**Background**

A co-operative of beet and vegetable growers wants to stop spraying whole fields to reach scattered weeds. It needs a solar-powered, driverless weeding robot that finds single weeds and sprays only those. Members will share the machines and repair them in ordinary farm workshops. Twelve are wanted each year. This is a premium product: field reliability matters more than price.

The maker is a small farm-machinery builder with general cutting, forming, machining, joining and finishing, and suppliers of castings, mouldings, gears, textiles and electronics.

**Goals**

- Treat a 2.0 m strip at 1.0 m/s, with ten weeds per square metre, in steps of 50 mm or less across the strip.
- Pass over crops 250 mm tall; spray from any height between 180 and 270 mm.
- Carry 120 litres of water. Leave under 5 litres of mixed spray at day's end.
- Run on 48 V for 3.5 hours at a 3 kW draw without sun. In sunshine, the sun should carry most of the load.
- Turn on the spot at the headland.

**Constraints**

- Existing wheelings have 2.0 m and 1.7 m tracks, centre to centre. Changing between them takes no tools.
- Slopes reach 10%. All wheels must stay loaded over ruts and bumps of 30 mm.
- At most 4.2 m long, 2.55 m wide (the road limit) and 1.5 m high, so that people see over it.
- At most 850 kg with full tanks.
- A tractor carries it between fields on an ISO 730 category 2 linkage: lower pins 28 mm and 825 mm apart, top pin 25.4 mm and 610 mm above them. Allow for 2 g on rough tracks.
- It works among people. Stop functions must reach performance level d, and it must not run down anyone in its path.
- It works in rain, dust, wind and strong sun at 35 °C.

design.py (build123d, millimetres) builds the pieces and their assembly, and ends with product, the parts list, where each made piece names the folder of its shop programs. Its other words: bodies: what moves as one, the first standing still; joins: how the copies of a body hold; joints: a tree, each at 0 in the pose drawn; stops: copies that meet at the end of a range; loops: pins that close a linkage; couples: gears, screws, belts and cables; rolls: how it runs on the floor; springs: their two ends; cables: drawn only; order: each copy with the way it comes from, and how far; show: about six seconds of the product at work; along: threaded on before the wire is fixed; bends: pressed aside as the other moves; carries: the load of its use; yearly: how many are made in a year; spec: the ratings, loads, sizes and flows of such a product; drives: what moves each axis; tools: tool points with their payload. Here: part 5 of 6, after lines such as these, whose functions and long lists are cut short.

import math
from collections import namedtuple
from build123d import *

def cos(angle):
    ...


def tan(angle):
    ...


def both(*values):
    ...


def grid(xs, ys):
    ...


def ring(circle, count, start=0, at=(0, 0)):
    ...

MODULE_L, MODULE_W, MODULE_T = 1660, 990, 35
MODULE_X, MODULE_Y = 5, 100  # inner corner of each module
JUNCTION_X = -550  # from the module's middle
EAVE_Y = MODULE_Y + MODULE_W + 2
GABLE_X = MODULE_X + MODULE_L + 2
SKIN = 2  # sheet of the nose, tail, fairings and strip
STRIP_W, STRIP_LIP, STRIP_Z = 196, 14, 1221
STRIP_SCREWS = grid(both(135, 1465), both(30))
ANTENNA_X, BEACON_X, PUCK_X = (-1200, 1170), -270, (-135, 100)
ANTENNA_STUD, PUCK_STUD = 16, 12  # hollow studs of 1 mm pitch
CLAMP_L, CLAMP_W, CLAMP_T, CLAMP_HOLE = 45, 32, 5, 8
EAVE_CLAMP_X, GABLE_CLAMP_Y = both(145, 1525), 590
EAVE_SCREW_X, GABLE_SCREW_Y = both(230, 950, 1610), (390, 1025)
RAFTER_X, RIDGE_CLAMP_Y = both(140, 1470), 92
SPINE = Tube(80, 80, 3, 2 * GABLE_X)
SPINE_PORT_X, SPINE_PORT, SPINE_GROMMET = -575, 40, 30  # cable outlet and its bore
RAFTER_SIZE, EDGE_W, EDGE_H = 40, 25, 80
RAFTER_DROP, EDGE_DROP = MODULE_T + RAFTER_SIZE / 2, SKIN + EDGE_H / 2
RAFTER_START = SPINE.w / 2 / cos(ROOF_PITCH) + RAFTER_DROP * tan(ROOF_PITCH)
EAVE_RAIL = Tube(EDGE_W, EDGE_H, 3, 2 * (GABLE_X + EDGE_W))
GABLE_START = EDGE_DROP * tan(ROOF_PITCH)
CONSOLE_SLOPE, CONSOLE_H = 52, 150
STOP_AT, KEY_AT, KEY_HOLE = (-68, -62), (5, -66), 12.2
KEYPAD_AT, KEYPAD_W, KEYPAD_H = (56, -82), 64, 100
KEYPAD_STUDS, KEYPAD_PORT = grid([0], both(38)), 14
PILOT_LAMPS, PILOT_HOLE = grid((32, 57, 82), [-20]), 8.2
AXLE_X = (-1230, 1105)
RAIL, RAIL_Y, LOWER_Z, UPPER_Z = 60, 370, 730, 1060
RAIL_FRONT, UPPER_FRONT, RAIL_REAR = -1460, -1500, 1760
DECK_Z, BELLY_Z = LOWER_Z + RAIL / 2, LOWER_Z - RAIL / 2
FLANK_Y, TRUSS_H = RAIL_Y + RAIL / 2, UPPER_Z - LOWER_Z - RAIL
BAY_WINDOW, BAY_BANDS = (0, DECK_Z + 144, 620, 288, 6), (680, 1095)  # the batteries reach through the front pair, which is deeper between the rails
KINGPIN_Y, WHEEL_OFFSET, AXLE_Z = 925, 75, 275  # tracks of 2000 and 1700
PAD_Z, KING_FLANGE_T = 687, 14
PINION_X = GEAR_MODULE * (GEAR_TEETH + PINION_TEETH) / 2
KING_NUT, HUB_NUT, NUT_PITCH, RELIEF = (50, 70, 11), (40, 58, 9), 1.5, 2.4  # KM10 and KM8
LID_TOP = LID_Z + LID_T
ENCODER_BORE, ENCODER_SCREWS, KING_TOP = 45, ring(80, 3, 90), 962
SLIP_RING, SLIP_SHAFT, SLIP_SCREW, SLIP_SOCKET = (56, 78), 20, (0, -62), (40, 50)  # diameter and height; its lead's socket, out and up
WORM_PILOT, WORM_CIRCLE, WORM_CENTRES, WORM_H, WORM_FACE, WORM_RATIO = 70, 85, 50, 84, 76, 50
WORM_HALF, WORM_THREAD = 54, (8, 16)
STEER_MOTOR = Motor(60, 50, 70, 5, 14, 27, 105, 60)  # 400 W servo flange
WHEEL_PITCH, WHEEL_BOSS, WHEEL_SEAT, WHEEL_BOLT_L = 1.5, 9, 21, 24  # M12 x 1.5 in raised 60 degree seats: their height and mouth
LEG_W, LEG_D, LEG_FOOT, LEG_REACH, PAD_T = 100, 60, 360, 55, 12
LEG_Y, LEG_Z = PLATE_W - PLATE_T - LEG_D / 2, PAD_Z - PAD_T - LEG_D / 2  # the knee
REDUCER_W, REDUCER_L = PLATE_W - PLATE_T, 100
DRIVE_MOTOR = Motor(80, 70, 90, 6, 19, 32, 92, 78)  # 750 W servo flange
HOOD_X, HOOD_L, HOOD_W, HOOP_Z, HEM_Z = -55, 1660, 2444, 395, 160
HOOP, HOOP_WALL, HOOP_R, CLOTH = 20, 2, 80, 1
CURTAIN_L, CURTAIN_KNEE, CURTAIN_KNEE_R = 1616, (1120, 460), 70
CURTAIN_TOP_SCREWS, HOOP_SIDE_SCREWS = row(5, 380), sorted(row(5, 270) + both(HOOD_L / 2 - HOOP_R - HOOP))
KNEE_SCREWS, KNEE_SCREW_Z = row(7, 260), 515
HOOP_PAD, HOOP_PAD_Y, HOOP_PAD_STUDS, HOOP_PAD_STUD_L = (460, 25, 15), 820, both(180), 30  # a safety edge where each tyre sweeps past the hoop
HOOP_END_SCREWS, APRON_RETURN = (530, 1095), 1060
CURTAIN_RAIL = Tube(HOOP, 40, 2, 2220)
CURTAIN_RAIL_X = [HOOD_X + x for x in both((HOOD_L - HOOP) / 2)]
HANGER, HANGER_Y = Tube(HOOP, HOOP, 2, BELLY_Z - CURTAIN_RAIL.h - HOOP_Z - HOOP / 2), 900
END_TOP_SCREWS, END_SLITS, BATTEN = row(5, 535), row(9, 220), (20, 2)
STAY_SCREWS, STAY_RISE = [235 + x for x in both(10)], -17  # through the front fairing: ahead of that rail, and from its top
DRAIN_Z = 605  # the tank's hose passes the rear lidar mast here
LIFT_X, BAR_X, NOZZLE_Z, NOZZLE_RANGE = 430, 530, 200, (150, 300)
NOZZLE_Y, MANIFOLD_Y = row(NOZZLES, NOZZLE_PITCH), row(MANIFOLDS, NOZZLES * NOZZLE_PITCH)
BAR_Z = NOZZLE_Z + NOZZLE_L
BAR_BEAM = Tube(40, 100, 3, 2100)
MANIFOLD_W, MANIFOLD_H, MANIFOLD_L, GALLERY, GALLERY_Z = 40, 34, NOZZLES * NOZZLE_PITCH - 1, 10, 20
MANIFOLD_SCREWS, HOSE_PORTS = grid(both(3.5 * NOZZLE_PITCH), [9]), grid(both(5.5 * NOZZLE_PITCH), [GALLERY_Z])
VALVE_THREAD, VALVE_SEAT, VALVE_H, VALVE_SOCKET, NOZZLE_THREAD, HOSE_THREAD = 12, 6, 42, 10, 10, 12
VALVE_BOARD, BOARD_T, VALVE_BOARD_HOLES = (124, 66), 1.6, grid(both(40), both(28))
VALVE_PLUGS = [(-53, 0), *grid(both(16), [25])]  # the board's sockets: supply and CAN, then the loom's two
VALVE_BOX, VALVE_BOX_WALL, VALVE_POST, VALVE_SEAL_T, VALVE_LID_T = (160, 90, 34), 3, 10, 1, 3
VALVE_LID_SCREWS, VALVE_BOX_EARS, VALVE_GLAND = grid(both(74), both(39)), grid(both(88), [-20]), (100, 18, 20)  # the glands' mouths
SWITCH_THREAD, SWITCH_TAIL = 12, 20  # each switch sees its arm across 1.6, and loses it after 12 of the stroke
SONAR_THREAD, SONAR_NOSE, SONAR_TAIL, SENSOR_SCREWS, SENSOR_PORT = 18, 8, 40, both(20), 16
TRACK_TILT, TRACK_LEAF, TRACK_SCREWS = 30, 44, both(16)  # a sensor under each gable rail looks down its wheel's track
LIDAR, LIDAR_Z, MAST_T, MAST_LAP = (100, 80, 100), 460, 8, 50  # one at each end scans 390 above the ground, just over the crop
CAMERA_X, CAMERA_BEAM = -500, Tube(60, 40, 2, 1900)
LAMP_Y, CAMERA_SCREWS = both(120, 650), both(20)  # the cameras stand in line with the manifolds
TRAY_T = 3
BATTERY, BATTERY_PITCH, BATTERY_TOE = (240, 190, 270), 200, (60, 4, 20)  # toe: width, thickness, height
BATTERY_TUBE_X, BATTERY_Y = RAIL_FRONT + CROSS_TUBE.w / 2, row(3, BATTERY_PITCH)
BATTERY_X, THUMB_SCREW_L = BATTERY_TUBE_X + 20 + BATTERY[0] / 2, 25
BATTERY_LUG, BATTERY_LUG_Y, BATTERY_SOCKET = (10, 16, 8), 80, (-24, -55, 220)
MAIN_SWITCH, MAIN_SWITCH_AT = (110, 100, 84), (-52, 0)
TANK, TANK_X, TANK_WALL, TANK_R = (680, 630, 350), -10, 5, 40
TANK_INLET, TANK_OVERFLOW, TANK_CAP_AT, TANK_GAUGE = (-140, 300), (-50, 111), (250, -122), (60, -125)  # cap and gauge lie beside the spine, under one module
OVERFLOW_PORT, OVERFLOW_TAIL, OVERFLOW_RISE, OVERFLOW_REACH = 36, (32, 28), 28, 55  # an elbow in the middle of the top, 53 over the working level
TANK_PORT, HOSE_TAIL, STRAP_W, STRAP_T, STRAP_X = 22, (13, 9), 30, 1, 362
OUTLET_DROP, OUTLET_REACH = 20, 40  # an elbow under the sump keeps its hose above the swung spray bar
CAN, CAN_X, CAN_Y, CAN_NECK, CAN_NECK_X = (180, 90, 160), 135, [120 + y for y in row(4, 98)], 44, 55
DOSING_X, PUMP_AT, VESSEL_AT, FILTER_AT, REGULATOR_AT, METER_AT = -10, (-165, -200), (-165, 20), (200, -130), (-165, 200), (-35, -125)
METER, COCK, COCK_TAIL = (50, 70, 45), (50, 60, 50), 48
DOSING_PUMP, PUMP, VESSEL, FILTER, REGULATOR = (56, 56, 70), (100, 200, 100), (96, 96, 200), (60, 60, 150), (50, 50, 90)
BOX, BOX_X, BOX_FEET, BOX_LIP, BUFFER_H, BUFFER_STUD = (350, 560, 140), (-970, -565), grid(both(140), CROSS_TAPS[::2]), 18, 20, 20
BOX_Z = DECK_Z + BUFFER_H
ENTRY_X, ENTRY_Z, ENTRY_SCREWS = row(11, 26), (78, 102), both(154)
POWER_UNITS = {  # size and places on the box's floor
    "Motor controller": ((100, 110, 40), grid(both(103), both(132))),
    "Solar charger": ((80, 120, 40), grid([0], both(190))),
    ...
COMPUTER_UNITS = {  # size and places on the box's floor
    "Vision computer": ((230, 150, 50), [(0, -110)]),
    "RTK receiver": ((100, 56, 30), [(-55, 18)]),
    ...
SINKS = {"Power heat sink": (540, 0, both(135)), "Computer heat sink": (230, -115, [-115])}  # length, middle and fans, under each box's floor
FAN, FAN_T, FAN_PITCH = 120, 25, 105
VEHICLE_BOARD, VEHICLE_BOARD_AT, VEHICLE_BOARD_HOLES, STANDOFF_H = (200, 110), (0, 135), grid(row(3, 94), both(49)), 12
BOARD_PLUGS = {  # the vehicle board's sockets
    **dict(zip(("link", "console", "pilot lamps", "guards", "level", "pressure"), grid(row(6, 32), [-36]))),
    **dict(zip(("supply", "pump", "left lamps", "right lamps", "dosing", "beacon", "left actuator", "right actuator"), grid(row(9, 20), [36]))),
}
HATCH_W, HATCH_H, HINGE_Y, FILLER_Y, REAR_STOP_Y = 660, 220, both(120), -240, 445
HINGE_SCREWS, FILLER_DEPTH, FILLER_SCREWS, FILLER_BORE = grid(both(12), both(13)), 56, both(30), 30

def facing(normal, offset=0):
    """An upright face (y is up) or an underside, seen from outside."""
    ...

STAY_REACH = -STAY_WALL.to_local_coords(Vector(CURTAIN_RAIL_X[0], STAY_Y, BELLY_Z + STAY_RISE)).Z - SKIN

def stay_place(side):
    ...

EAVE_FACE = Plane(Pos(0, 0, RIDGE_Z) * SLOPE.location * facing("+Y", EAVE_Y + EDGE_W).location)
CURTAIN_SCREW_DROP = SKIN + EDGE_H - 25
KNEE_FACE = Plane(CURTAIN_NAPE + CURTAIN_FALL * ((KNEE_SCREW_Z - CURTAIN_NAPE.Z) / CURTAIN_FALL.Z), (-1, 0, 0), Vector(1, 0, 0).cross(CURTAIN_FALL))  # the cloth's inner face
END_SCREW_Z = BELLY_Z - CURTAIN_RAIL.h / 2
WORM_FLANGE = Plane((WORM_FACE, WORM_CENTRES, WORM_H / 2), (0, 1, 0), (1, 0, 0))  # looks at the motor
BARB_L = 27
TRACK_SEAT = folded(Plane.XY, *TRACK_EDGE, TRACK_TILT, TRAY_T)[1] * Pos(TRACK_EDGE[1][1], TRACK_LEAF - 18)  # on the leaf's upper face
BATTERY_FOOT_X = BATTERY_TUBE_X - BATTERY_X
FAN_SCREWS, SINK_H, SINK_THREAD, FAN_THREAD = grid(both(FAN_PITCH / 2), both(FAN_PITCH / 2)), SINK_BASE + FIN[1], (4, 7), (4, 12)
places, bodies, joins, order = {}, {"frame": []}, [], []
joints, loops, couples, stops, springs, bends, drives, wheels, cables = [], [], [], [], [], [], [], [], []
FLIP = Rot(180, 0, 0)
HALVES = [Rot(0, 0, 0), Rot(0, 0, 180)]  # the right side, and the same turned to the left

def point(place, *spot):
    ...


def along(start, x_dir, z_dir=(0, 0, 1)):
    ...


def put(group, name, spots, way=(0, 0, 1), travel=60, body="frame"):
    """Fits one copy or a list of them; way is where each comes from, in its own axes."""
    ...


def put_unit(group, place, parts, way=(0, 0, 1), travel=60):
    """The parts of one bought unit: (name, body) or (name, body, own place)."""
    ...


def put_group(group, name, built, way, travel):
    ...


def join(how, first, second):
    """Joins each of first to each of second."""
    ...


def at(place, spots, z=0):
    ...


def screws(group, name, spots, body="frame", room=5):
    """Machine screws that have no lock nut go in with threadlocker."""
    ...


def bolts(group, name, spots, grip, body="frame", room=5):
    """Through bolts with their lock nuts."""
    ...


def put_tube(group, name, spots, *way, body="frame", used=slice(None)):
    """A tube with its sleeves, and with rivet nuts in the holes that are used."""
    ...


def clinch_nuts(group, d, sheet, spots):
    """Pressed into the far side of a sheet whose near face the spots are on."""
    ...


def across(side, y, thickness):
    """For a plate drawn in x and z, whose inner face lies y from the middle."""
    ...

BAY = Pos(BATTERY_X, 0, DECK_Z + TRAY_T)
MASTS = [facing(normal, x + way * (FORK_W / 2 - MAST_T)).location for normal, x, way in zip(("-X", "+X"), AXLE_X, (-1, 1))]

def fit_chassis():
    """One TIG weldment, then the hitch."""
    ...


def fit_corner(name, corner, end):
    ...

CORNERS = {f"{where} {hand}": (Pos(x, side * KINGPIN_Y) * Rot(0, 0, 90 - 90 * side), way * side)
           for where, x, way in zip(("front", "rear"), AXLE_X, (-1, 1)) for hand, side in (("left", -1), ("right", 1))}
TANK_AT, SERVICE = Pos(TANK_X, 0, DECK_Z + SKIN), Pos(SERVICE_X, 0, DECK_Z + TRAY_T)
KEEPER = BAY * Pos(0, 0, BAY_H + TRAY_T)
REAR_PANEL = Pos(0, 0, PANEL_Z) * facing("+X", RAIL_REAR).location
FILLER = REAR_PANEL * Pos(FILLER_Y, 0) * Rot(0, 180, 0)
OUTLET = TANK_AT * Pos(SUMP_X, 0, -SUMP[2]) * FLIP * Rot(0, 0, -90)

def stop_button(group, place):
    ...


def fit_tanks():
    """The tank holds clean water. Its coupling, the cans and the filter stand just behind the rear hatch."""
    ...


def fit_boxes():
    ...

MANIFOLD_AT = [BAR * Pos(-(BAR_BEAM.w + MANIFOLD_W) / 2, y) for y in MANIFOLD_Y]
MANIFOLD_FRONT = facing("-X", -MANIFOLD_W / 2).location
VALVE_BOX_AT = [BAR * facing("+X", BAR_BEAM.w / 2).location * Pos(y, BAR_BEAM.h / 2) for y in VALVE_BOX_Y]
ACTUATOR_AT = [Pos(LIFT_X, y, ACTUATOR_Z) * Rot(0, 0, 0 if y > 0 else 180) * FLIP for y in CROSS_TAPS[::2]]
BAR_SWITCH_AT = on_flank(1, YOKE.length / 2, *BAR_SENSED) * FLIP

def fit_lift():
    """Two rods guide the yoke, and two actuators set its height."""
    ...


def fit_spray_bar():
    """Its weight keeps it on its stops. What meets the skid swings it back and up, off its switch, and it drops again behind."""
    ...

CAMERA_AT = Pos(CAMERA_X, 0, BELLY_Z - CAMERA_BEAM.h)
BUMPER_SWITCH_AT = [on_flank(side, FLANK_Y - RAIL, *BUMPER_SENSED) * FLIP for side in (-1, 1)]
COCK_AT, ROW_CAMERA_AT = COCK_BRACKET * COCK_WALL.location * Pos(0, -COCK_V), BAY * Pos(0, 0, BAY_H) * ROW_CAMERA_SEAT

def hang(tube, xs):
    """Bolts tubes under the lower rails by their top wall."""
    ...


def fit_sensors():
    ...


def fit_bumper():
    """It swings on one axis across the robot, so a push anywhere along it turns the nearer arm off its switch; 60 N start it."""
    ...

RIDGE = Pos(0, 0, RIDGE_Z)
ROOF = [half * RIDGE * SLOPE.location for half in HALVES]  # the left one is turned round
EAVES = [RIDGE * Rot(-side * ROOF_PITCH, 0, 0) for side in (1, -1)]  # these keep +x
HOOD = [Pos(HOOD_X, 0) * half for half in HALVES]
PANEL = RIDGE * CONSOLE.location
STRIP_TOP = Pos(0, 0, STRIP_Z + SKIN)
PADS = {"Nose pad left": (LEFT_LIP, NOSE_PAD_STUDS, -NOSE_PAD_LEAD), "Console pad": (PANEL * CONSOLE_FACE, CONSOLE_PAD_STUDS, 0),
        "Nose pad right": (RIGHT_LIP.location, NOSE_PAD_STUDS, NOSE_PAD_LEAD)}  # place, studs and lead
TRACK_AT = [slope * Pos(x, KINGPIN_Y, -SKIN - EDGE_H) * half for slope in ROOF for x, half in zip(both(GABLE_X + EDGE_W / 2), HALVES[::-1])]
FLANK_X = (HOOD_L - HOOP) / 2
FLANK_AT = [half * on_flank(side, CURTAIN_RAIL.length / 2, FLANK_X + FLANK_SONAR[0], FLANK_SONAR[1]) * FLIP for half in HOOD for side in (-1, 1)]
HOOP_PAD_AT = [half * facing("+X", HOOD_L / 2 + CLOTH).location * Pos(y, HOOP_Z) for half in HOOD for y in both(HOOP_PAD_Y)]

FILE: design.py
def fit_frames():
    """The hood's frame goes on from below and the roof's from above; both are TIG weldments. Gives each side's rafters."""
    built = []
    hoops = [put(built, "Hoop half", half * Pos(0, 0, HOOP_Z), (0, 1, 0)) for half in HOOD]
    join("weld", *hoops)
    for x, way, half in zip(CURTAIN_RAIL_X, (-1, 1), HOOD[::-1]):
        hangers = put(built, "Hanger", [along((x, y, HOOP_Z + HOOP / 2), (0, 0, 1), (1, 0, 0)) for y in (HANGER_Y, -HANGER_Y)], (1, 0, 0))
        rail = put(built, "Curtain rail", along((x, -way * CURTAIN_RAIL.length / 2, END_SCREW_Z), (0, way, 0)))
        caps = [put(built, "Flank plate", half * across(side, CURTAIN_RAIL.length / 2, TRAY_T) * Pos(FLANK_X, 0), (0, 0, -side)) for side in (-1, 1)]
        join("weld", hangers + caps, rail)
        joins.extend([hanger, hoop, "weld"] for hanger, hoop in zip(hangers, hoops))
    put_group(order, "hood frame", built, (0, 0, -1), 320)
    hang(CURTAIN_RAIL, CURTAIN_RAIL_X)

    built, gables, roof_rafters = [], [], []
    spine = put_tube(built, "Spine", Pos(-GABLE_X, 0, STRIP_Z - SPINE.h / 2))
    join("snap", spine, put(built, "Spine grommet", Pos(SPINE_PORT_X, 0, STRIP_Z - SPINE.h) * FLIP, travel=10))
    for half, slope, eave, side in zip(HALVES, ROOF, EAVES, (1, -1)):
        rafters = put_tube(built, "Rafter", [slope * along((x, RAFTER_START, -RAFTER_DROP), (0, 1, 0)) for x in RAFTER_X], (1, 0, 0))
        gables.append(put_tube(built, "Gable rail", [slope * along((side * x, GABLE_START, -EDGE_DROP), (0, 1, 0)) for x in both(GABLE_X + EDGE_W / 2)], (1, 0, 0)))
        rail = put_tube(built, "Eave rail", eave * Pos(-EAVE_RAIL.length / 2, side * (EAVE_Y + EDGE_W / 2), -EDGE_DROP), (0, side, 0))
        feet = put(built, "Roof foot", [half * along((x, RAIL_Y, UPPER_Z + RAIL / 2), (0, 0, 1), (0, -1, 0)) for x in RAFTER_X], (-1, 0, 0))
        join("weld", rafters + gables[-1], [spine, rail])
        joins.extend([foot, rafter, "weld"] for foot, rafter in zip(feet, rafters))
        roof_rafters.append(rafters)
    joins.extend([right, left, "weld"] for right, left in zip(*gables))
    put(built, "Sensor bracket", TRACK_AT, (0, 0, -1))
    screws(built, "Tapping screw 4.8x13", [spot * FLIP for place in TRACK_AT for spot in at(place, grid([0], TRACK_SCREWS), -TRAY_T)])
    put(built, "Ultrasonic sensor", [place * TRACK_SEAT for place in TRACK_AT], travel=SONAR_NOSE + 5)
    put_group(order, "roof frame", built, (0, 0, 1), 100)
    for x, y in grid(RAFTER_X, both(RAIL_Y)):
        screw = screws(order, "Cap screw M8x75", [Pos(x, y, UPPER_Z - RAIL / 2) * FLIP])
        if x == RAFTER_X[-1]:  # beside the hitch lug, it comes down between the rails
            order[-1] = {"put": screw, "path": [[0, 0, -90], [0, -math.copysign(80, y), 0], [-80, 0, 0], [0, 0, 400]]}
    return roof_rafters


def fit_curtains():
    ends = [half * facing("+X", HOOD_L / 2).location for half in HOOD]
    sheets = put(order, "End curtain", ends, travel=20)
    for end in ends:
        put(order, "End batten", end * Pos(0, END_SCREW_Z, CLOTH), travel=20)
        screws(order, "Tapping screw 4.8x13", at(end, grid(END_TOP_SCREWS, [END_SCREW_Z]), CLOTH + BATTEN[1]))
    for half in HOOD:
        apron = put(order, "Apron", half, (0, 1, 0), 260)
        curtain = put(order, "Side curtain", half, (0, 1, 0), 150)
        join("sew", apron, [*sheets, curtain])
        join("sew", curtain, put(order, "Curtain gusset", [half * facing("+X", x).location for x in (CURTAIN_L / 2, -CURTAIN_L / 2 - CLOTH)], (1, 0, 0), 140))
        head = half * EAVE_FACE.location * Pos(0, -CURTAIN_SCREW_DROP, CLOTH)
        put(order, "Side batten", head, travel=20)
        screws(order, "Tapping screw 4.8x13", at(head, grid(CURTAIN_TOP_SCREWS, [0]), BATTEN[1]))
        knee = half * KNEE_FACE.location
        put(order, "Knee batten", knee * FLIP, travel=20)
        bolts(order, "Button screw M5x10", at(knee, grid(KNEE_SCREWS, [0]), CLOTH), CLOTH + BATTEN[1])
    for half, end in zip(HOOD, ends):
        seats = at(half * facing("+Y", HOOD_W / 2 + 2 * CLOTH).location, grid(HOOP_SIDE_SCREWS, [HOOP_Z]))
        seats += [end * Pos(y, HOOP_Z, CLOTH * (1 + (abs(y) > APRON_RETURN))) for y in both(*HOOP_END_SCREWS)]
        put(order, "Curtain washer", seats, travel=10)
        screws(order, "Tapping screw 4.8x13", [seat * Pos(0, 0, 1.2) for seat in seats])
    put(order, "Hoop pad", HOOP_PAD_AT, travel=HOOP_PAD_STUD_L + 2)
    put(order, "Lock nut M4", [spot * FLIP for place in HOOP_PAD_AT for spot in at(place, grid(HOOP_PAD_STUDS, [0]), -CLOTH - HOOP)], travel=15)
    put(order, "Ultrasonic sensor", FLANK_AT, travel=SONAR_NOSE + 5)


def fit_skin(roof_rafters):
    modules = [[put_unit(order, slope * Pos(x, MODULE_Y + MODULE_W / 2) * half, [("Module frame", "frame"), ("Module laminate", "frame")])[0]
                for x, half in zip(both(MODULE_X + MODULE_L / 2), HALVES[::-1])] for slope in ROOF]
    for eave, hand, side in zip(EAVES, ("right", "left"), (1, -1)):
        stay, seats = stay_place(side), [(side * x, STAY_RISE) for x in STAY_SCREWS]
        clinch_nuts(order, 5, put(order, "Fairing bracket", stay), at(stay * facing("+Y").location, seats))
        screws(order, "Tapping screw 4.8x13", [stay * Pos(0, -STAY_REACH, 3)], room=50)
        put(order, "Front fairing " + hand, eave, (0, side, 0), 120)
        put(order, "Rear fairing " + hand, eave, (0, side, 0), 120)
        screws(order, "Button screw M5x10", at(stay * facing("+Y", SKIN).location, seats))
    built = []
    join("weld", put(built, "Nose", RIDGE), put(built, "Console", PANEL, (0, 0, -1)))  # TIG, dressed flush
    stop_button(built, PANEL * Pos(*STOP_AT))
    put(built, "Keypad", PANEL * Pos(*KEYPAD_AT))
    put(built, "Lock nut M4", [spot * FLIP for spot in at(PANEL * Pos(*KEYPAD_AT), KEYPAD_STUDS, -SKIN)], travel=15)
    for name, spots in (("Key switch", [KEY_AT]), ("Pilot lamp", PILOT_LAMPS)):
        put(built, name, at(PANEL, spots), travel=30)
        put(built, name + " nut", [spot * FLIP for spot in at(PANEL, spots, -SKIN)], travel=25)
    for name, (place, studs, _) in PADS.items():
        put(built, name, place, travel=20)
        put(built, "Lock nut M4", [spot * FLIP for spot in at(place, grid(studs, [0]), -SKIN)], travel=15)
    put_group(order, "nose", built, (-1, 0, 0), 150)
    put(order, "Tail", RIDGE, travel=80)

    edge_x, edge_y = GABLE_X + EDGE_W / 2, EAVE_Y + EDGE_W / 2
    for slope, frames, carrying in zip(ROOF, modules, roof_rafters):
        screws(order, "Button screw M5x16", at(slope, [*grid(EAVE_SCREW_X, [edge_y]), *grid(both(edge_x), GABLE_SCREW_Y)]))
        outer = [slope * Pos(x, edge_y) * Rot(0, 0, 180) for x in EAVE_CLAMP_X] + [slope * Pos(way * edge_x, GABLE_CLAMP_Y) * Rot(0, 0, 90 * way) for way in (-1, 1)]
        inner = at(slope, grid(RAFTER_X, [RIDGE_CLAMP_Y]))
        put(order, "Clamp spacer", [place * Pos(0, 0, -MODULE_T) for place in inner])
        put(order, "Module clamp", outer + inner)
        for frame, under in zip(frames, (carrying[:2], carrying[2:])):
            join("rests", frame, under)  # five screwed clamps also press each module down on its two rafters
        screws(order, "Countersunk screw M6x25", [place * Pos(0, 0, CLAMP_T) for place in outer])
        screws(order, "Countersunk screw M6x55", [place * Pos(0, 0, CLAMP_T) for place in inner])
    put(order, "Centre strip", Pos(0, 0, STRIP_Z))
    screws(order, "Button screw M5x16", at(STRIP_TOP, STRIP_SCREWS))
    for x in ANTENNA_X:
        put_unit(order, STRIP_TOP * Pos(x, 0), [("Antenna base", "frame"), ("Antenna dome", "frame")])
    put_unit(order, STRIP_TOP * Pos(BEACON_X, 0), [("Beacon base", "frame"), ("Beacon lens", "frame")])
    put(order, "Puck antenna", at(STRIP_TOP, grid(PUCK_X, [0])))

    packs = at(BAY, grid([0], BATTERY_Y))
    put(order, "Battery", packs, (-1, 0, 0), 600)
    put(order, "Thumb screw", [pack * Pos(BATTERY_FOOT_X, 0, 4) for pack in packs], travel=THUMB_SCREW_L + 5)


fit_chassis()
for corner_name, (corner_place, corner_end) in CORNERS.items():
    fit_corner(corner_name, corner_place, corner_end)
fit_lift()
fit_spray_bar()
fit_tanks()
fit_boxes()
fit_sensors()
fit_bumper()
rafter_copies = fit_frames()
fit_curtains()
fit_skin(rafter_copies)


# ================================================================ cables and hoses
# Leads are tied to the rails every 250 and end in keyed plugs, and hoses are clipped on their tails; ties, plugs and clips are left out
BEND = 3.6  # radius in diameters
BOX_FLOOR, NEAR, FAR = BOX_Z + TRAY_T, BOX[1] / 2 + 36, RAIL_Y - RAIL / 2 - 7  # looms rise and run in two lanes inside each rail
BELLY_LANE, ROOF_LANE, UNDER = BELLY_Z + 10, UPPER_Z + 45, BELLY_Z - 35
POWER, COMPUTER = BOX_X
NOSE_LANE = UPPER_FRONT - 10  # the leads to the nose turn inboard ahead of the row camera
LOOP_X = CURTAIN_RAIL_X[1] - HOOP / 2 - 6  # the spray bar's leads and hoses run along the rear curtain rail, and hang from it behind the bar's swing
ALWAYS, CUT_OFF = 0, 1  # the two 24 V fuse boxes: before the stop relays, and after them


def cable(d, corners, finish="black rubber", then=()):
    """Corners are rounded; it hangs free between those on the frame and those on each further body."""
    through = []
    for body, run in [("frame", corners), *then]:
        spots = [Vector(*spot) for spot in run]
        ways = [(b - a).normalized() for a, b in zip(spots, spots[1:])]
        marks = [(spot, way) for spot, way in zip(spots, ways[:1])]
        for here, before, after in zip(spots[1:], ways, ways[1:]):
            reach = BEND * d * tan(before.get_angle(after) / 2)
            marks += [(here - before * reach, before), (here + after * reach, after)] if reach > 1 else []
        marks += [(spots[-1], way) for way in ways[-1:]]
        through += [[body, [round(v, 2) for v in spot], [round(v, 4) for v in way]] for spot, way in marks]
    cables.append({"d": d, "finish": finish, "through": through})


def terminal(name, index=0, x=0, y=0):
    """Where a lead ends in a box: on top of a unit, or in a socket of the vehicle board."""
    if name in BOARD_PLUGS:
        return Vector(COMPUTER, 0, BOX_FLOOR + STANDOFF_H + BOARD_T) + Vector(*VEHICLE_BOARD_AT) + Vector(*BOARD_PLUGS[name])
    box, (size, spots) = (POWER, POWER_UNITS[name]) if name in POWER_UNITS else (COMPUTER, COMPUTER_UNITS[name])
    return Vector(box + spots[index][0] + x, spots[index][1] + y, BOX_FLOOR + size[2])


def leave(start, side, column, level, y, *onward):
    """From a terminal through a membrane of the entry plate and out to y; onward are the height of its lane and an x along it."""
    x, z = min(BOX_X, key=lambda box: abs(box - start.X)) + ENTRY_X[column], BOX_Z + ENTRY_Z[level]
    path = [start, (start.X, start.Y, z), (x, side * (BOX[1] / 2 - 28), z), (x, side * y, z)]
    return path + [(along_x, side * y, onward[0]) for along_x in (x, *onward[1:]) if onward]


def guard(side, column, level, *onward):
    """A lead from the safety controller."""
    return leave(terminal("Safety controller", 0, 0.7 * ENTRY_X[column], -12 + 24 * level * (side < 0)), side, column, level, *onward)


def jumper(d, start, end):
    cable(d, [start, *[(spot.X, spot.Y, BOX_Z + ENTRY_Z[1] + 16) for spot in (start, end)], end])


def wire_corners():
    """Each corner's three leads cross the arms in a slack loop; the drive's ends on the slip ring, and a second runs from there down the kingpin and the leg."""
    for name, (corner, end) in CORNERS.items():
        side, rear = (1 if corner.position.Y > 0 else -1), corner.position.X > 0
        socket_y, socket_z, rise = end * WORM_CENTRES, LID_TOP + WORM_H / 2 + STEER_MOTOR.socket - 10, KING_TOP + SLIP_SOCKET[1]
        heads = [(6, [(-136, -100, LID_TOP + 11), (-136, 0, LID_TOP + 11), (-46, 0, LID_TOP + 11)]),
                 (10, [(-170, -100, socket_z), (-90, socket_y, socket_z), (PINION_X + WORM_FACE + STEER_MOTOR.length - 34, socket_y, socket_z)]),
                 (12, [(-204, -100, rise), (-100, 0, rise), (-SLIP_SOCKET[0], 0, rise)])]
        plug_y, plug_z = REDUCER_W - REDUCER_L - DRIVE_MOTOR.length + 34, AXLE_Z + DRIVE_MOTOR.socket - 8
        leg = [(0, 0, KING_TOP), (0, 0, PAD_Z - 28), (0, LEG_Y, LEG_Z - 30), (0, LEG_Y, LEG_FOOT + 55), (0, LEG_Y - 70, plug_z), (0, plug_y, plug_z)]
        cable(12, [], then=[(name + " leg", [point(corner, *spot) for spot in leg])])
        for k, (d, head) in enumerate(heads):
            head = [point(corner, end * x, y, z) for x, y, z in [(*head[0][:2], LID_TOP - 30), *head]]
            x, z, start = head[0][0], BOX_Z + ENTRY_Z[1], terminal("Motor controller", 2 * rear + (side > 0), 28 * (k - 1), -30 * side)
            path = leave(start, side, 6 + k, 1, FAR, UPPER_Z + 5 - 13 * k, x) + [(x, side * FAR, z)] if rear else leave(start, side, k, 1, FAR)
            cable(d, [*path, (x, side * 480, z), (x, side * 520, z - 40)], then=[(name + " head", head)])

def wire_supply():
    switch = KEEPER * Pos(*MAIN_SWITCH_AT)
    (x, _, z), (half_x, half_y, _) = point(switch, 0, 0, 42), (size / 2 for size in MAIN_SWITCH)
    for y in BATTERY_Y:  # each pack is unplugged at its front
        plug = Vector(point(BAY * Pos(-BATTERY[0] / 2, y), *BATTERY_SOCKET))
        onward = [(plug.X - 55, plug.Y, z), (x, plug.Y, z), (x, math.copysign(half_y, y), z)] if y else [(plug.X - 55, -35, z), (x - half_x, -35, z)]
        cable(14, [plug, plug - Vector(55), *onward], "orange rubber")
    z = BAY_BANDS[1] + 20
    for side, slope in zip((1, -1), ROOF):
        path = leave(terminal("Fuse block", 0, 30, 35 * side), side, 3, 1, FAR, z)
        cable(14, [*path, (path[-1][0], 20 * side, z), (x + half_x, 20 * side, z)], "orange rubber")
        box_x, middle = MODULE_X + MODULE_L / 2 + JUNCTION_X, MODULE_Y + MODULE_W / 2
        cable(6, [point(slope, way * x, middle, z) for way in (-1, 1) for x, z in ((box_x - 30, -16), (90, -16), (40, -MODULE_T - 10))[::-way]])
        plug, charger = point(slope, -side * (box_x + 30), middle, -16), terminal("Solar charger", side > 0, 20)
        cable(8, [plug, (x + 25, *plug[1:]), (x + 25, 300 * side, z + 35), (x + 25, 120 * side, z), (x + 25, half_y * side, z)])
        path = leave(charger, side, 5, 0, NEAR, z)
        cable(8, [*path, (path[-1][0], 40 * side, z), (x + half_x, 40 * side, z)])
        jumper(8, charger - Vector(40, 30 * side), terminal("Fuse block", 0, -30, 25 * side))
        cable(8, leave(terminal("Fuse box", CUT_OFF, 12) if side > 0 else terminal("Converter 12 V", 0, 0, -35), side, 8, 0, NEAR + 4)
              + leave(terminal("supply") if side > 0 else terminal("Vision computer", 0, -90), side, 0, 0, NEAR + 4)[::-1])
    jumper(12, terminal("Fuse block", 0, -30, -35), terminal("Contactor", 1, 0, -32))
    jumper(12, terminal("Contactor", 1, 0, 32), terminal("Contactor", 0, 0, -32))
    jumper(12, terminal("Contactor", 0, 0, 32), terminal("Drive fuse block", 0, -36, -18))
    for k in range(4):
        jumper(8, terminal("Drive fuse block", 0, 20 * k - 30, 18), terminal("Motor controller", k, 0, 30 if k % 2 else -30))
        jumper(8, terminal("Fuse block", 0, 30, 14 * k - 21), terminal("Motor controller", k, 20, 30 if k % 2 else -30))  # return
    for start, end in ((("Contactor", 1, 0, 32), ("Precharge relay", 0, -8, 8)), (("Precharge relay", 0, 8, 8), ("Precharge resistor", 0, 0, -10)),
                       (("Precharge resistor", 0, 0, 10), ("Drive fuse block", 0, -36, -18))):
        jumper(4, terminal(*start), terminal(*end))
    for k, side in enumerate((-1, 1)):  # the stop's two channels run on opposite sides of the robot
        coil = terminal("Contactor", k, 20, 12 * side)
        cable(5, guard(side, 9, 0, NEAR, UPPER_Z - 90) + leave(coil, side, 9, 0, NEAR, UPPER_Z - 90)[::-1])
        jumper(5, coil, terminal("Stop relay", k, -10))
    mirrors = [terminal("Stop relay", 0, 0, 12), terminal("Contactor", 0, -20), terminal("Contactor", 1, -20), terminal("Stop relay", 1, 0, -12)]
    for side, end in ((-1, mirrors[0]), (1, terminal("Fuse box", ALWAYS, 0, 12))):  # the mirror contacts' loop, and the safety controller's supply
        cable(5, guard(side, 10, 0, NEAR, UPPER_Z - 105) + leave(end, side, 10, 0, NEAR, UPPER_Z - 105)[::-1])
    logic = [terminal("Precharge relay", 0, 0, -10), terminal("Fuse box", ALWAYS, -12), *[terminal("Motor controller", k, -20) for k in (2, 0, 1, 3)]]
    brakes = [terminal("Fuse box", CUT_OFF, -12), *[terminal("Motor controller", k, -36, 20) for k in (3, 1, 0, 2)]]
    rail = [terminal("Converter 24 V", 0, 0, -35), terminal("Fuse box", ALWAYS), terminal("Stop relay", 0, 10), terminal("Stop relay", 1, 10), terminal("Fuse box", CUT_OFF)]
    key = [terminal("Converter 24 V", 0, 0, 35), terminal("Converter 12 V", 0, 0, 35)]
    for d, chain in ((4, mirrors), (5, logic), (5, brakes), (6, rail), (4, key)):
        for start, end in zip(chain, chain[1:]):
            jumper(d, start, end)
    jumper(5, terminal("link"), terminal("Vision computer", 0, -45, 60))
    jumper(5, terminal("guards"), terminal("Safety controller", 0, 30))
    jumper(5, terminal("Safety controller"), terminal("Vision computer", 0, 100, 40))
    for name in ("Converter 24 V", "Converter 12 V"):
        jumper(6, terminal("Fuse block", 0, 10), terminal(name))
    cable(7, leave(logic[-1], 1, 4, 1, NEAR, UPPER_Z - 60) + leave(terminal("link"), 1, 0, 1, NEAR, UPPER_Z - 60)[::-1])
    for k, name in enumerate(("RTK receiver", "Modem", "Inertial unit")):
        jumper(5, terminal(name), terminal("Vision computer", 0, 45 * k, 60))
    z, fans = BOX_Z - SINK_H - FAN_T + 5, [(x, y) for x, (_, _, ys) in zip(BOX_X, SINKS.values()) for y in ys]
    cable(4, [*leave(terminal("Fuse box", ALWAYS, 12), -1, 4, 0, NEAR, z), (POWER, fans[0][1] - FAN / 2, z)])
    cable(4, [(POWER, fans[0][1] + FAN / 2, z), (POWER, fans[1][1] - FAN / 2, z)])
    cable(4, [(POWER + FAN / 2, fans[2][1], z), (COMPUTER - FAN / 2, fans[2][1], z)])


def wire_belly():
    """Valve banks, lift, cameras and lamps."""
    for k, (place, box) in enumerate(zip(MANIFOLD_AT, VALVE_BOX_AT)):
        side, lane = (1 if k > 1 else -1), (NEAR + 4, FAR)[k % 2]
        inlet, outlet = (Vector(point(box, way * VALVE_GLAND[0], *VALVE_GLAND[1:])) for way in (-side, side))
        (x, y, z), loom = inlet - Vector(0, 40 * side), [Vector(point(place, -24, y, MANIFOLD_H + VALVE_H + VALVE_SOCKET + 30)) for y in NOZZLE_Y]
        path = leave(terminal("Fuse box", CUT_OFF, 18 - 36 * (k % 2), 10 * side), side, 1 + k % 2, 0, lane, BELLY_LANE, LOOP_X)
        cable(7, [*path, (LOOP_X, side * lane, UNDER - 10), (LOOP_X, y, UNDER - 10), (LOOP_X, y, UNDER - 40)], then=[("bar", [(x + 32, y, z - 20), (x, y, z), inlet])])
        knee = outlet + Vector(0, 30 * side)
        root = min(loom, key=lambda fork: abs(fork.Y - knee.Y))
        for d, run in ((8, [outlet, knee, (knee.X, knee.Y, root.Z + 8), root]), (8, [root, loom[0]]), (8, [root, loom[-1]]),
                       *[(3, [*[root] * (fork != root), fork, fork + Vector(24), fork + Vector(24, 0, -30)]) for fork in loom]):  # each pair of cores ends in a sealed plug on its valve
            cable(d, [], then=[("bar", run)])
        for way, plugs in ((-side, VALVE_PLUGS[:1]), (side, VALVE_PLUGS[1:])):  # inside the glands, the cores run on to the board's sockets
            for plug in plugs:
                run = [(way * VALVE_GLAND[0], *VALVE_GLAND[1:]), (way * VALVE_BOARD[0] * 0.6, *VALVE_GLAND[1:]), (*plug, VALVE_BOX[2] - 5), (*plug, VALVE_POST + BOARD_T)]
                cable(3, [], then=[("bar", [point(box, *spot) for spot in run])])
        path = leave(terminal("Vision computer", 0, 20 * k - 70, 40), side, 1 + k % 2, 0, NEAR, z := CAMERA_AT.position.Z - 25)
        cable(6, [*path, (path[-1][0], MANIFOLD_Y[k], z), (CAMERA_X - 30, MANIFOLD_Y[k], z)])
    for side, hand, actuator in zip((-1, 1), ("left", "right"), ACTUATOR_AT):
        z, (inner, outer) = CAMERA_AT.position.Z - 17, (side * y for y in LAMP_Y[2:])
        path = leave(terminal(hand + " lamps"), side, 3, 0, NEAR, z)
        cable(6, [*path, (path[-1][0], outer, z), (CAMERA_X - 27, outer, z)])
        cable(6, [(CAMERA_X + x, y, z) for x, y in ((27, outer), (55, outer), (55, inner), (27, inner))])
        x, y, z = point(actuator, 0, 20, 29)
        cable(6, [*leave(terminal(hand + " actuator"), side, 5, 0, NEAR - 6, BELLY_LANE, x + 70), (x + 70, y, BELLY_LANE), (x + 70, y, z), (x + 22, y, z)])
    x, y, z = point(ROW_CAMERA_AT, 0, 0, 0)
    cable(6, [*leave(terminal("Vision computer", 0, 40, 40), -1, 3, 1, NEAR, ROOF_LANE, x + 240), (x + 200, y, ROOF_LANE), (x + 70, y, ROOF_LANE), (x + 35, y, z), (x, y, z)])


def wire_guards():
    """Switches, lidars, ultrasonic sensors and the hoop's pads."""
    for side, switch in zip((-1, 1), BUMPER_SWITCH_AT):
        x, y, z = point(switch, 0, 0, SWITCH_TAIL)
        cable(5, [*guard(side, 1, 1, FAR, ROOF_LANE, x + 100), (x, y - 45 * side, ROOF_LANE), (x, y - 45 * side, z), (x, y, z)])
    x, y, z = point(BAR_SWITCH_AT, 0, 0, SWITCH_TAIL)
    cable(5, [*guard(1, 8, 0, FAR, BELLY_LANE, x - 240), (x - 240, FAR, UNDER - 20)], then=[("yoke", [(x - 40, y - 40, z - 25), (x, y - 40, z), (x, y, z)])])
    for mast, side, column, level, dip_x in zip(MASTS, (1, -1), (3, 8), (1, 0), (-1000, 850)):
        port, (x, _, z) = point(mast, 0, LIDAR_Z, MAST_T), point(mast, 0, LIDAR_Z, -40)
        path = [*guard(side, column, level, FAR, BELLY_LANE - 4, dip_x), (dip_x - 100 * side, side * FAR, UNDER)]
        cable(6, [*path, (x, side * FAR, UNDER), (x, side * 50, UNDER), (x, side * 50, z), (x, 0, z), port])
    for place in TRACK_AT:
        tail, knee = (Vector(point(place * TRACK_SEAT, 0, 0, SONAR_TAIL + more)) for more in (0, 20))
        way, side = (1 if v > 0 else -1 for v in (tail.X, tail.Y))
        x = knee.X - 45 * way
        cable(5, [*guard(side, 9 if way > 0 else 2, 1, FAR, ROOF_LANE, x), (x, knee.Y, knee.Z), knee, tail])
    for place, pad in zip(FLANK_AT, HOOP_PAD_AT):  # each pad shares the lead of the sensor above it
        tail, end = Vector(point(place, 0, 0, SONAR_TAIL)), Vector(point(pad, 0, HOOP_PAD[1] / 2, 5))
        side, knee = (1 if tail.Y > 0 else -1), Vector(point(place, 0, 0, SONAR_TAIL + 50))
        path = guard(side, *((6, 0) if tail.X > 0 else (8, 1)), FAR - 7, BELLY_LANE, tail.X)
        cable(5, [*path, (tail.X, side * (FAR - 7), UNDER), (tail.X, knee.Y, UNDER), knee, tail])
        cable(4, [tail, knee, (end.X, knee.Y, end.Z + 50), (end.X, knee.Y, end.Z)])


def wire_top():
    """Roof, control panel, rear stop and the pumps."""
    roof = [(ANTENNA_X[0], "RTK receiver", -1, 4), (ANTENNA_X[1], "RTK receiver", 1, 4), (PUCK_X[0], "Modem", -1, 5), (PUCK_X[1], "Modem", 1, 5), (BEACON_X, "beacon", -1, 6)]
    for k, ((x, unit, side, column), (port_x, port_y)) in enumerate(zip(roof, ring(SPINE_PORT / 2, 5, 180, (SPINE_PORT_X, 0)))):
        z, low = STRIP_Z - SPINE.h + 30 + 4 * k, UPPER_Z - 90
        cable(5, [*leave(terminal(unit, 0, 30 * side), side, column, 1, NEAR - 6, low), (port_x, port_y, low), (port_x, port_y, z), (x, 0, z), (x, 0, STRIP_Z + SKIN + 1)])

    def behind(spot, depth):
        """From the back of a control, square to the panel and down to the loom."""
        drop = (point(PANEL, *spot, 0)[2] - ROOF_LANE) / cos(CONSOLE_SLOPE)
        return [point(PANEL, *spot, -drop), point(PANEL, *spot, -depth)]

    fork, lamp_fork = ((-GABLE_X + 40, y, ROOF_LANE) for y in (-KEYPAD_AT[0], -KEYPAD_AT[0] - 30))
    cable(8, [*leave(terminal("console"), -1, 0, 1, NEAR + 4, ROOF_LANE, NOSE_LANE), (fork[0] + 60, *fork[1:]), fork])
    cable(6, [fork, *behind(KEYPAD_AT, 14)])
    cable(4, [*leave(terminal("Converter 24 V", 0, 0, 35), -1, 4, 1, NEAR, ROOF_LANE, NOSE_LANE), (fork[0] + 60, -KEY_AT[0], ROOF_LANE), *behind(KEY_AT, 24)])
    lane = -GABLE_X - EDGE_W - 20  # the three pads are wired in a row
    tails = [[point(place, lead, 0, -depth) for depth in (10, 30)] for place, _, lead in PADS.values()]
    leads = [[*tail, (lane, tail[1][1], ROOF_LANE - 30)] for tail in tails]
    cable(4, [*guard(-1, 10, 1, NEAR, ROOF_LANE, NOSE_LANE), (lane + 60, -200, ROOF_LANE), (lane, -200, ROOF_LANE - 30), *leads[0][::-1]])
    for first, second in zip(leads, leads[1:]):
        cable(4, first + second[::-1])
    cable(5, [*leave(terminal("pilot lamps"), -1, 4, 0, FAR, ROOF_LANE, NOSE_LANE), (fork[0] + 60, *lamp_fork[1:]), lamp_fork])
    for lamp in PILOT_LAMPS:
        knee = point(PANEL, *lamp, -30)
        cable(2.5, [lamp_fork, (*knee[:2], ROOF_LANE), knee, point(PANEL, *lamp, -20)])
    cable(6, [*guard(1, 4, 0, FAR, ROOF_LANE, NOSE_LANE), (fork[0] + 60, -STOP_AT[0], ROOF_LANE), *behind(STOP_AT, 45)])
    x, y, z = point(REAR_PANEL, REAR_STOP_Y, 0, SKIN - 45)
    cable(6, [*guard(1, 7, 0, FAR, UPPER_Z + 18, x - 420), (x - 350, FAR, ROOF_LANE), (x - 350, y, ROOF_LANE), (x - 350, y, z), (x, y, z)])

    x, y, z = point(TANK_AT, *TANK_GAUGE, TANK[2] + 8)
    path = leave(terminal("level"), -1, 7, 1, NEAR - 6, z)
    cable(5, [*path, (path[-1][0], y, z), (x - 17, y, z)])
    for plug, side, column, level, z, (x, y), height in (("pump", -1, 7, 0, UPPER_Z + 18, (PUMP_AT[0], PUMP_AT[1] - PUMP[1] / 2 + 20), PUMP[2] * 0.925),
                                                         ("pressure", 1, 7, 1, UPPER_Z, (REGULATOR_AT[0], REGULATOR_AT[1] + 21), 50)):
        plug_at = point(SERVICE, x, y, height)
        cable(6, [*leave(terminal(plug), side, column, level, NEAR + 4, z, plug_at[0]), (plug_at[0], side * (NEAR + 4), plug_at[2] + 50 * (side < 0)), plug_at])
    cable(4, [point(SERVICE, *spot) for spot in ((REGULATOR_AT[0] + 21, REGULATOR_AT[1], 25), (METER_AT[0] - 55, REGULATOR_AT[1], 25), (METER_AT[0] - 55, METER_AT[1] + 28, 25),
                                                 (METER_AT[0] - METER[0] / 2, METER_AT[1] + 28, 25))])  # the meter shares the pressure sensor's lead
    x, _, z = point(SERVICE, DOSING_X - DOSING_PUMP[0] / 2, 0, 45)
    cable(5, [*leave(terminal("dosing"), 1, 6, 1, NEAR + 4, UPPER_Z - 15, x - 120), (x - 60, CAN_Y[-1] + 12, UPPER_Z - 45), (x - 60, CAN_Y[-1] + 12, z), (x, CAN_Y[-1] + 12, z)])
    for low, high in zip(CAN_Y, CAN_Y[1:]):
        cable(5, [(x, high - 12, z), (x - 20, high - 12, z), (x - 20, low + 12, z), (x, low + 12, z)])


def hose(d, corners, then=()):
    cable(d, corners, "#3f7fc4 plastic", then)


def plumb():
    """Clean water comes from the sump through the cock and the flow meter. The mixture circles through pump, mixing vessel, filter, the four manifolds and the
    regulator back to the pump's inlet, behind the meter's non-return valve; so only what is sprayed is drawn from the tank."""
    inlet = Vector(point(TANK_AT, TANK[0] / 2 + 34, *TANK_INLET))
    overflow = Vector(point(TANK_AT * Pos(*TANK_OVERFLOW, TANK[2]), 0, OVERFLOW_REACH, OVERFLOW_RISE))
    pump, vessel, strainer, regulator, meter = (Vector(point(SERVICE, *spot, size[2])) for spot, size in (
        ((PUMP_AT[0], PUMP_AT[1] + 65), PUMP), (VESSEL_AT, VESSEL), (FILTER_AT, FILTER), (REGULATOR_AT, REGULATOR), (METER_AT, METER)))
    over, floor = vessel.Z + 50, SERVICE.position.Z

    def arch(start, end, z=over):
        return [start, (start.X, start.Y, z), (end.X, end.Y, z), end]

    sump, cock, tap_off = (Vector(point(*spot)) for spot in ((OUTLET, 0, OUTLET_REACH, OUTLET_DROP), (COCK_AT, 0, 0, -30), (COCK_AT, -COCK_TAIL, 0, COCK[2] / 2)))
    over_bar = [(TANK_X + STRAP_X, 0, BELLY_LANE), (CURTAIN_RAIL_X[1] + 40, 0, BELLY_LANE)]  # tied under the tank's rear cross tube and on the curtain rail
    hose(19, [sump, sump + Vector(20), *over_bar, (AXLE_X[1] - 120, 0, DRAIN_Z), (cock.X - 190, 0, DRAIN_Z), cock - Vector(60), cock])
    hose(19, [tap_off, (meter.X, meter.Y, tap_off.Z), (meter.X, meter.Y, floor)])
    hose(19, [(x, meter.Y, floor + METER[2] / 2) for x in (meter.X - METER[0] / 2, pump.X + PUMP[0] / 2)])
    mouth = Vector(point(FILLER, 0, 0, FILLER_DEPTH + 36))
    hose(19, [mouth, (1000, mouth.Y, mouth.Z), (600, inlet.Y, inlet.Z), inlet])
    spill_x, spill_y = CURTAIN_RAIL_X[1] + 65, FLANK_Y + 80  # a full tank's surplus falls behind the hood
    hose(40, [overflow, (overflow.X, spill_y, overflow.Z), (spill_x, spill_y, DECK_Z + 90), (spill_x, spill_y, BELLY_Z - 50)])
    hose(11, arch(pump, vessel - Vector(15, 15)))
    hose(11, arch(vessel - Vector(0, 28), strainer))
    hose(11, [regulator, (regulator.X, regulator.Y, floor + 140), (meter.X - 40, regulator.Y - 60, floor + 140), (meter.X - 40, meter.Y + 80, floor + 140), (meter.X, meter.Y, floor + 140), meter])
    for k, y in enumerate(CAN_Y):
        dosing = Vector(point(SERVICE, DOSING_X, y, DOSING_PUMP[2]))
        hose(6, arch(Vector(point(SERVICE, CAN_X + CAN_NECK_X, y, CAN[2] + 26)), dosing + Vector(14), over - 20))
        hose(6, arch(dosing - Vector(14), vessel + Vector(15, 10 * k - 15), over - 20))
    barbs = [Vector(point(place * MANIFOLD_FRONT, *port, BARB_L)) for place in MANIFOLD_AT for port in HOSE_PORTS[::-1]]
    for a, b in zip(barbs[1::2], barbs[2::2]):
        hose(11, [], then=[("bar", [a, a - Vector(42), b - Vector(42), b])])
    feed = [(strainer.X - FILTER[0] / 2 + 4, strainer.Y, floor + 115), (strainer.X - 100, strainer.Y, floor + 115), (strainer.X - 160, strainer.Y + 60, floor + 115)]
    for run, barb in ((feed, barbs[0]), ([(regulator.X - REGULATOR[0] / 2 + 4, regulator.Y, floor + 50)], barbs[-1])):
        (_, y, z), lane, crest = run[-1], BELLY_Z - 20, BAR_Z + BAR_BEAM.h + 40
        over_beam = [(BAR_X + 60, barb.Y, crest - 50), (BAR_X, barb.Y, crest), (barb.X - 42, barb.Y, crest), barb - Vector(42), barb]
        hose(11, [*run, (LOOP_X, y, z), (LOOP_X, y, lane), (LOOP_X, barb.Y, lane), (LOOP_X, barb.Y, lane - 45)], then=[("bar", over_beam)])


# Rails
#   48 V, 150 A, 320 A peak: three 75 Ah packs (leads 2 x 16 mm2) and two solar strings (two modules in series, 64 V 9 A) pass the lockable main switch;
#     70 mm2 cores and the two chargers meet at the fuse block.
#   48 V drives, 120 A, 304 A peak: fuse block, two 250 A contactors in series and the drive fuse block (50 mm2), then the four two-channel controllers (76 A peak;
#     16 mm2, each behind its own 80 A fuse and with its own return). The precharge relay and its 22 ohm resistor bridge the contactor nearer the drives.
#   24 V, 25 A: converter, on only while the key switch closes its enable input, to the first fuse box: vehicle board's logic and beacon (3 A, by the link lead),
#     safety controller with its sensors and coils (5 A, by its own lead), controllers' logic (3 A), three fans (2 A).
#   24 V cut off by the stop, 18 A: first fuse box, two stop relays in series, second fuse box: brakes (3 A), each valve board (2 A), vehicle board's outputs (15 A).
#   12 V, 10 A: converter, also enabled by the key switch, to the computer, which feeds receiver, modem and cameras.
#   CAN: vehicle board to the computer, and through the link lead to the four controllers and the valve boards.
# Loads and inputs
#   Drive motor 750 W (19 A, 48 A peak), its brake and encoder: channel 1 and the brake output of the corner's controller; 12 mm hybrid leads, to and from the slip ring.
#   Steering motor 400 W (11 A, 28 A peak) and its encoder: channel 2; 10 mm hybrid lead.  Kingpin encoder: the controller's CAN and 24 V; 6 mm lead.
#   Lift actuators (2 A each) with feedback: two current-limited bridges on the vehicle board; 6 mm leads.
#   52 valves: four valve boards, each with a 7 mm lead for 24 V and CAN and an 8 mm loom to its thirteen plugs.
#   Pressure pump (2.5 A), dosing pumps and work lamps (2 x 1.7 A): outputs of the vehicle board, each behind its own fuse.  Beacon and pilot lamps: outputs on its logic rail.
#   Level, pressure, flow and keypad: inputs and CAN of the vehicle board.  Precharge relay: an output of that board, by the link lead.  Cameras: the computer's switch.
#   Two stop buttons, two bumper switches, the bar's switch, seven pads, two lidars and eight ultrasonic sensors: two-channel inputs of the safety controller.
# Stop circuit
#   Its switches, pads, sensors and outputs don't cross the vehicle board. The wheels' speeds and steering angles and the lift actuators' reports do, over CAN.
#   The safety controller's output A holds one contactor and one stop relay, and B the other two, each by a pulsed lead that
#   carries no other supply. When either drops, contacts alone cut the wheel and steering motors, the lift, the pumps, the valves and the brakes' release, so the spring
#   brakes close and the valves shut. A third lead reads the four mirror contacts in series; while one is welded, the keypad's reset is refused. To start, B closes first,
#   the precharge fills the controllers' capacitors in 0.6 s, and A closes on less than 3 V. A switch conducts only while it sees its arm, so a cut lead stops the robot too.
#   From 1 m/s it stops in 170 on good grip. That is inside the spray bar's stroke but uses up the bumper's, and wet soil or falling ground needs more.
#   The lidars guard 700 ahead of and behind the tyres, over the crop. The ultrasonic
#   sensors guard both flanks, and the four wheel tracks down to 100 above the ground; the hoop's pads guard the gaps that the steering tyres close. Anything within 2 m,
#   a muted lidar, reversing, crabbing or turning limits the speed to 0.25 m/s; it then stops in 26 on good grip, and the travel of the nose's pads, 40 and 50 deep, is to be tested against that. The bar is lifted to reverse;
#   the safety controller cuts the drives if the robot reverses before both actuators report it up, or runs faster than 1 m/s.
# Heat
#   Up to 205 W in the power box and 75 W in the computer box pass through the floors to the heat sinks, which the fans keep within 20 K of the air.
wire_corners()
wire_supply()
wire_belly()
wire_guards()
wire_top()
plumb()

# ================================================================ the pieces: what each is made of, or bought as
SHEET, TUBE, BILLET, STEEL, SHAFT = "aluminium 5052-H32", "aluminium 6063-T6", "aluminium 6061-T6", "structural steel S355", "alloy steel 42CrMo4"
WHITE, DARK, FRAME_PAINT, LEG_PAINT, ANODISED, BARE = "white paint", "#34302e paint", "#4b4f55 paint", "#26272a paint", "anodised aluminium", "aluminium"
MADE = {
    (SHEET, WHITE): ["Nose", "Console", "Front fairing right", "Front fairing left"],
    (SHEET, DARK): ["Tail", "Rear fairing right", "Rear fairing left", "Steering guard", "Rear panel", "Filler bracket", "Hatch", "Sensor bracket", "Cock bracket"],
    (SHEET, "#39425e paint"): ["Centre strip"],
    (SHEET, FRAME_PAINT): ["Battery tray", "Battery guide", "Battery keeper", "Tank cradle", "Outrigger", "Lidar mast", "Flank plate"],
    (SHEET, BARE): ["Fairing bracket", "Side batten", "Knee batten", "End batten", "Service tray", "Tray side", "Can rack",
                    "Power box", "Computer box", "Box side", "Box flange", "Box lid", "Skid plate"],
    (TUBE, FRAME_PAINT): ["Lift post", "End post", "Brace", "Cross tube", "Battery tube", "End tube", "Rail sleeve",
                          "Spine", "Rafter", "Eave rail", "Gable rail", "Roof foot", "Hoop half", "Hanger", "Curtain rail"],
    (TUBE, BARE): ["Bar beam", "Skid", "Yoke", "Bar sleeve", "Camera beam", "Clamp spacer", "Clevis", "Power heat sink", "Computer heat sink"],
    (BILLET, FRAME_PAINT): ["Lower rail", "Upper rail", "Rail plug", "Hitch sleeve", "Front bulkhead", "Bulkhead", "Pivot boss"],
    (BILLET, BARE): ["Yoke cheek", "Bar arm"],
    (BILLET, LEG_PAINT): ["Bumper", "Bumper arm"],
    (BILLET, ANODISED): ["Steering housing", "Gear case", "Gear lid", "Hub housing", "Damper spacer", "Spring cap", "Guide block"],
    (STEEL, LEG_PAINT): ["Hitch lug", "Hitch doubler", "Top beam", "Top beam plate", "Top link cheek", "Arm link", "Arm tube", "Leg tube", "Leg arm", "Leg cap", "Leg pad", "Leg plate"],
    (STEEL, "zinc steel"): ["Stop collar", "Bumper journal", "Hitch backing plate", "Hitch shim"],
    (SHAFT, "zinc steel"): ["Pivot pin", "Damper pin", "Kingpin", "Hub"],
    (SHAFT, "nickel steel"): ["Pivot sleeve", "Damper sleeve"],
    (SHAFT, "blackened steel"): ["Steering gear", "Pinion"],
    ("hardened shaft steel", "chrome"): ["Lift rod"],
    ("spring steel", "#b8281e paint"): ["Suspension spring"],
    ("stainless steel 304", "stainless steel"): ["Bumper spring", "Tank strap"],
    ("fabric", "#a3c964 fabric"): ["Side curtain"],
    ("fabric", "#85503f fabric"): ["Apron", "End curtain", "Curtain gusset"],
    ("HDPE", "#e9e6d8 plastic"): ["Tank"],
    ("PVC", "grey plastic"): ["Manifold"],
    ("foam", "black rubber"): ["Lid gasket"],
    ("FR4", "green"): ["Valve board", "Vehicle board"],
}


def thread(male, d, pitch, z0, z1, spots=((0, 0),), face=Plane.XY):
    return [{"male": male, "d": d, "pitch": pitch, "from": point(face.location, *spot, z0), "to": point(face.location, *spot, z1)} for spot in spots]


def bought(name, finish, grams, material=None, threads=None):
    return {"bought": name, "finish": finish, "grams": grams, **({"material": material} if material else {}), **({"threads": threads} if threads else {})}


MODULE = "framed lightweight solar module 32 V 290 W, 1660 x 990 x 35"
WHEEL = "wheel 4.00 x 12, 4 x 100, 60 degree bolt seats, with lug tyre 5.00-12, 300 kg"
REDUCER = "planetary reducer 80:1, 260 N m, hollow output 32, for an 80 mm motor flange"
DRIVE_SERVO = "brushless servo motor 48 V 750 W, 2.4 N m, 3000 rpm, with 4 N m spring brake and encoder, IP65"
WORM_REDUCER = "worm gearbox 50:1, size 50, 55 N m at 3000 rpm, 120 N m peak, output shaft 25 with a 20 end"
STEER_SERVO = "brushless servo motor 48 V 400 W, 1.27 N m, 3000 rpm, with encoder, IP65"
ENCODER = "absolute hollow-shaft encoder, bore 45, clamp ring, flexible stator coupling, CANopen 24 V, IP67"
DAMPER = "hydraulic damper with spring seat, 65 stroke, eye 23 x 25"
ACTUATOR = "electric linear actuator 24 V, 750 N, 12 mm/s, stroke 150, self-locking, with end switches and feedback"
STOP_BUTTON = "latching mushroom stop switch for a 22 mm hole, 24 V 3 A, two positive-break contacts, IP65"
ANTENNA, BEACON, HINGE = "RTK satellite antenna, 125 mm, stud mount", "amber LED beacon 24 V 10 W, stud mount", "torque hinge 40 x 40, 0.8 N m, with 100 degree stop, for M4"
KING_TAPER, HUB_TAPER = "taper roller bearing 32010, 50 x 80 x 20", "taper roller bearing 32008, 40 x 68 x 19"
SLIP_RING_UNIT = "slip ring 48 V, 3 x 30 A (60 A peak) and 10 signal ways, with torque arm, IP65"
SEALED_BOX = "die-cast box 160 x 90 x 38, IP67, with lid seal, board posts and two cable glands"
SAFETY_PAD = "pressure-sensitive foam safety bumper on an aluminium back, 24 V, cut to shape"
SAFETY_SWITCH = "inductive safety switch M12x1, flush, 4 mm range on all metals, 24 V, with lock nut"
STAINLESS, BLACK, LINED = "stainless steel", "black plastic", "mild steel strip with sintered bronze and PTFE lining"
BOUGHT = {
    "Module frame": bought(MODULE, "#15151f paint", 2600, BILLET),
    "Module laminate": bought(MODULE, "#1a1b3c plastic", 10400),
    "Module clamp": bought("solar module clamp 45 x 32, for M6", ANODISED, 18, BILLET),
    "Antenna base": bought(ANTENNA, BARE, 380, BILLET, thread(True, ANTENNA_STUD, 1, -12, 0)),
    "Antenna dome": bought(ANTENNA, "#6f7890 plastic", 40, "ASA"),
    "Beacon base": bought(BEACON, "#b9b4b0 plastic", 260, "ASA", thread(True, ANTENNA_STUD, 1, -12, 0)),
    "Beacon lens": bought(BEACON, "#f5982a plastic", 120, "PC"),
    "Puck antenna": bought("LTE and WiFi puck antenna, stud mount", BLACK, 40, "ASA", thread(True, PUCK_STUD, 1, -12, 0)),
    "Stop button body": bought(STOP_BUTTON, "grey plastic", 42, "PA6", thread(True, 22, 1.5, -13, 0)),
    "Stop button head": bought(STOP_BUTTON, "red plastic", 14, "PA6"),
    "Stop button nut": bought("fixing ring M22x1.5", "grey plastic", 4, "PA6", thread(False, 22, 1.5, 0, 6)),
    "Keypad": bought("CAN keypad 24 V, 8 keys, IP67", BLACK, 120, "PA6", thread(True, 4, 0.7, -12, 0, KEYPAD_STUDS)),
    "Key switch": bought("key switch 12 mm, 24 V 1 A, IP65", "chrome", 20, None, thread(True, 12, 1, -20, 0)),
    "Key switch nut": bought("panel nut M12x1", "chrome", 2, None, thread(False, 12, 1, 0, 3)),
    "Pilot lamp": bought("LED pilot lamp 8 mm, 24 V 0.3 W", "chrome", 6, None, thread(True, 8, 0.75, -16, 0)),
    "Pilot lamp nut": bought("panel nut M8x0.75", "chrome", 1, None, thread(False, 8, 0.75, 0, 2)),
    "Rim": bought(WHEEL, "#c9cbd4 paint", 4600, "mild steel S235"),
    "Tyre": bought(WHEEL, "#3a322e rubber", 6500, "rubber NR"),
    "Reducer housing": bought(REDUCER, BARE, 3400, "ductile iron", thread(False, 6, 1, -REDUCER_L, 14 - REDUCER_L, ring(DRIVE_MOTOR.circle, 4, 45))),
    "Reducer carrier": bought(REDUCER, "steel", 1900, SHAFT),
    "Reducer sun": bought(REDUCER, "steel", 400, SHAFT),
    "Drive stator": bought(DRIVE_SERVO, "black paint", 1900, BILLET),
    "Drive rotor": bought(DRIVE_SERVO, "steel", 750, "steel C45"),
    "Drive brake": bought(DRIVE_SERVO, "zinc steel", 750, "steel C45"),
    "Drive encoder": bought(DRIVE_SERVO, BLACK, 90),
    "Worm housing": bought(WORM_REDUCER, "#3f64a0 paint", 1700, "aluminium A380", thread(False, 8, 1.25, 0, WORM_THREAD[1], ring(WORM_CIRCLE, 4, 45))
                           + thread(False, 5, 0.8, 0, -12, ring(STEER_MOTOR.circle, 4, 45), WORM_FLANGE)),
    "Worm wheel": bought(WORM_REDUCER, "bronze", 1600, "steel C45"),
    "Worm": bought(WORM_REDUCER, "steel", 250, "case-hardening steel 16MnCr5"),
    "Steering stator": bought(STEER_SERVO, "black paint", 1050, BILLET),
    "Steering rotor": bought(STEER_SERVO, "steel", 400, "steel C45"),
    "Encoder housing": bought(ENCODER, BLACK, 140, BILLET),
    "Encoder sleeve": bought(ENCODER, STAINLESS, 110, "stainless steel 303"),
    "Slip ring housing": bought(SLIP_RING_UNIT, ANODISED, 330, BILLET),
    "Slip ring rotor": bought(SLIP_RING_UNIT, BLACK, 220, "PBT-GF30"),
    "Wheel bolt": bought("wheel bolt M12x1.5, 60 degree cone, class 10.9", "zinc steel", 50, SHAFT, thread(True, 12, WHEEL_PITCH, -WHEEL_BOLT_L, -8)),
    "Shim ring": bought("shim ring DIN988 20 x 28 x 1", STAINLESS, 2.4, "stainless spring steel 301"),

    "Kingpin bearing cup": bought(KING_TAPER, "ground steel", 125, "bearing steel 100Cr6"),
    "Kingpin bearing cone": bought(KING_TAPER, "ground steel", 245, "bearing steel 100Cr6"),
    "Hub bearing cup": bought(HUB_TAPER, "ground steel", 89, "bearing steel 100Cr6"),
    "Hub bearing cone": bought(HUB_TAPER, "ground steel", 181, "bearing steel 100Cr6"),
    "Kingpin seal": bought("rotary shaft seal 60 x 80 x 8, type AS, nbr", "black rubber", 39, "rubber NBR"),
    "Hub seal": bought("rotary shaft seal 50 x 72 x 8, type AS, nbr", "black rubber", 37, "rubber NBR"),
    "Kingpin nut": bought("self-locking bearing nut KM10, M50x1.5", "steel", 140, "steel C45", thread(False, KING_NUT[0], NUT_PITCH, 0, KING_NUT[2])),
    "Hub nut": bought("self-locking bearing nut KM8, M40x1.5", "steel", 85, "steel C45", thread(False, HUB_NUT[0], NUT_PITCH, 0, HUB_NUT[2])),
    "Kingpin key": bought("parallel key DIN6885 A 14 x 9 x 36, steel C45", "steel", 33, "steel C45"),
    "Hub key": bought("parallel key DIN6885 A 10 x 8 x 50, steel C45", "steel", 30.05, "steel C45"),
    "Pivot bush": bought("flanged composite bush 20 x 23 x 11.5, flange 30", "tin-plated steel", 12, LINED),
    "Arm bush": bought("flanged composite bush 25 x 28 x 11.5, flange 35", "tin-plated steel", 14, LINED),
    "Damper foot bush": bought("composite bush 20 x 23 x 25", "tin-plated steel", 19, LINED),
    "Damper top bush": bought("composite bush 25 x 28 x 25", "tin-plated steel", 23, LINED),
    "Guide bush": bought("flanged composite bush 25 x 28 x 21.5, flange 35", "tin-plated steel", 24, LINED),
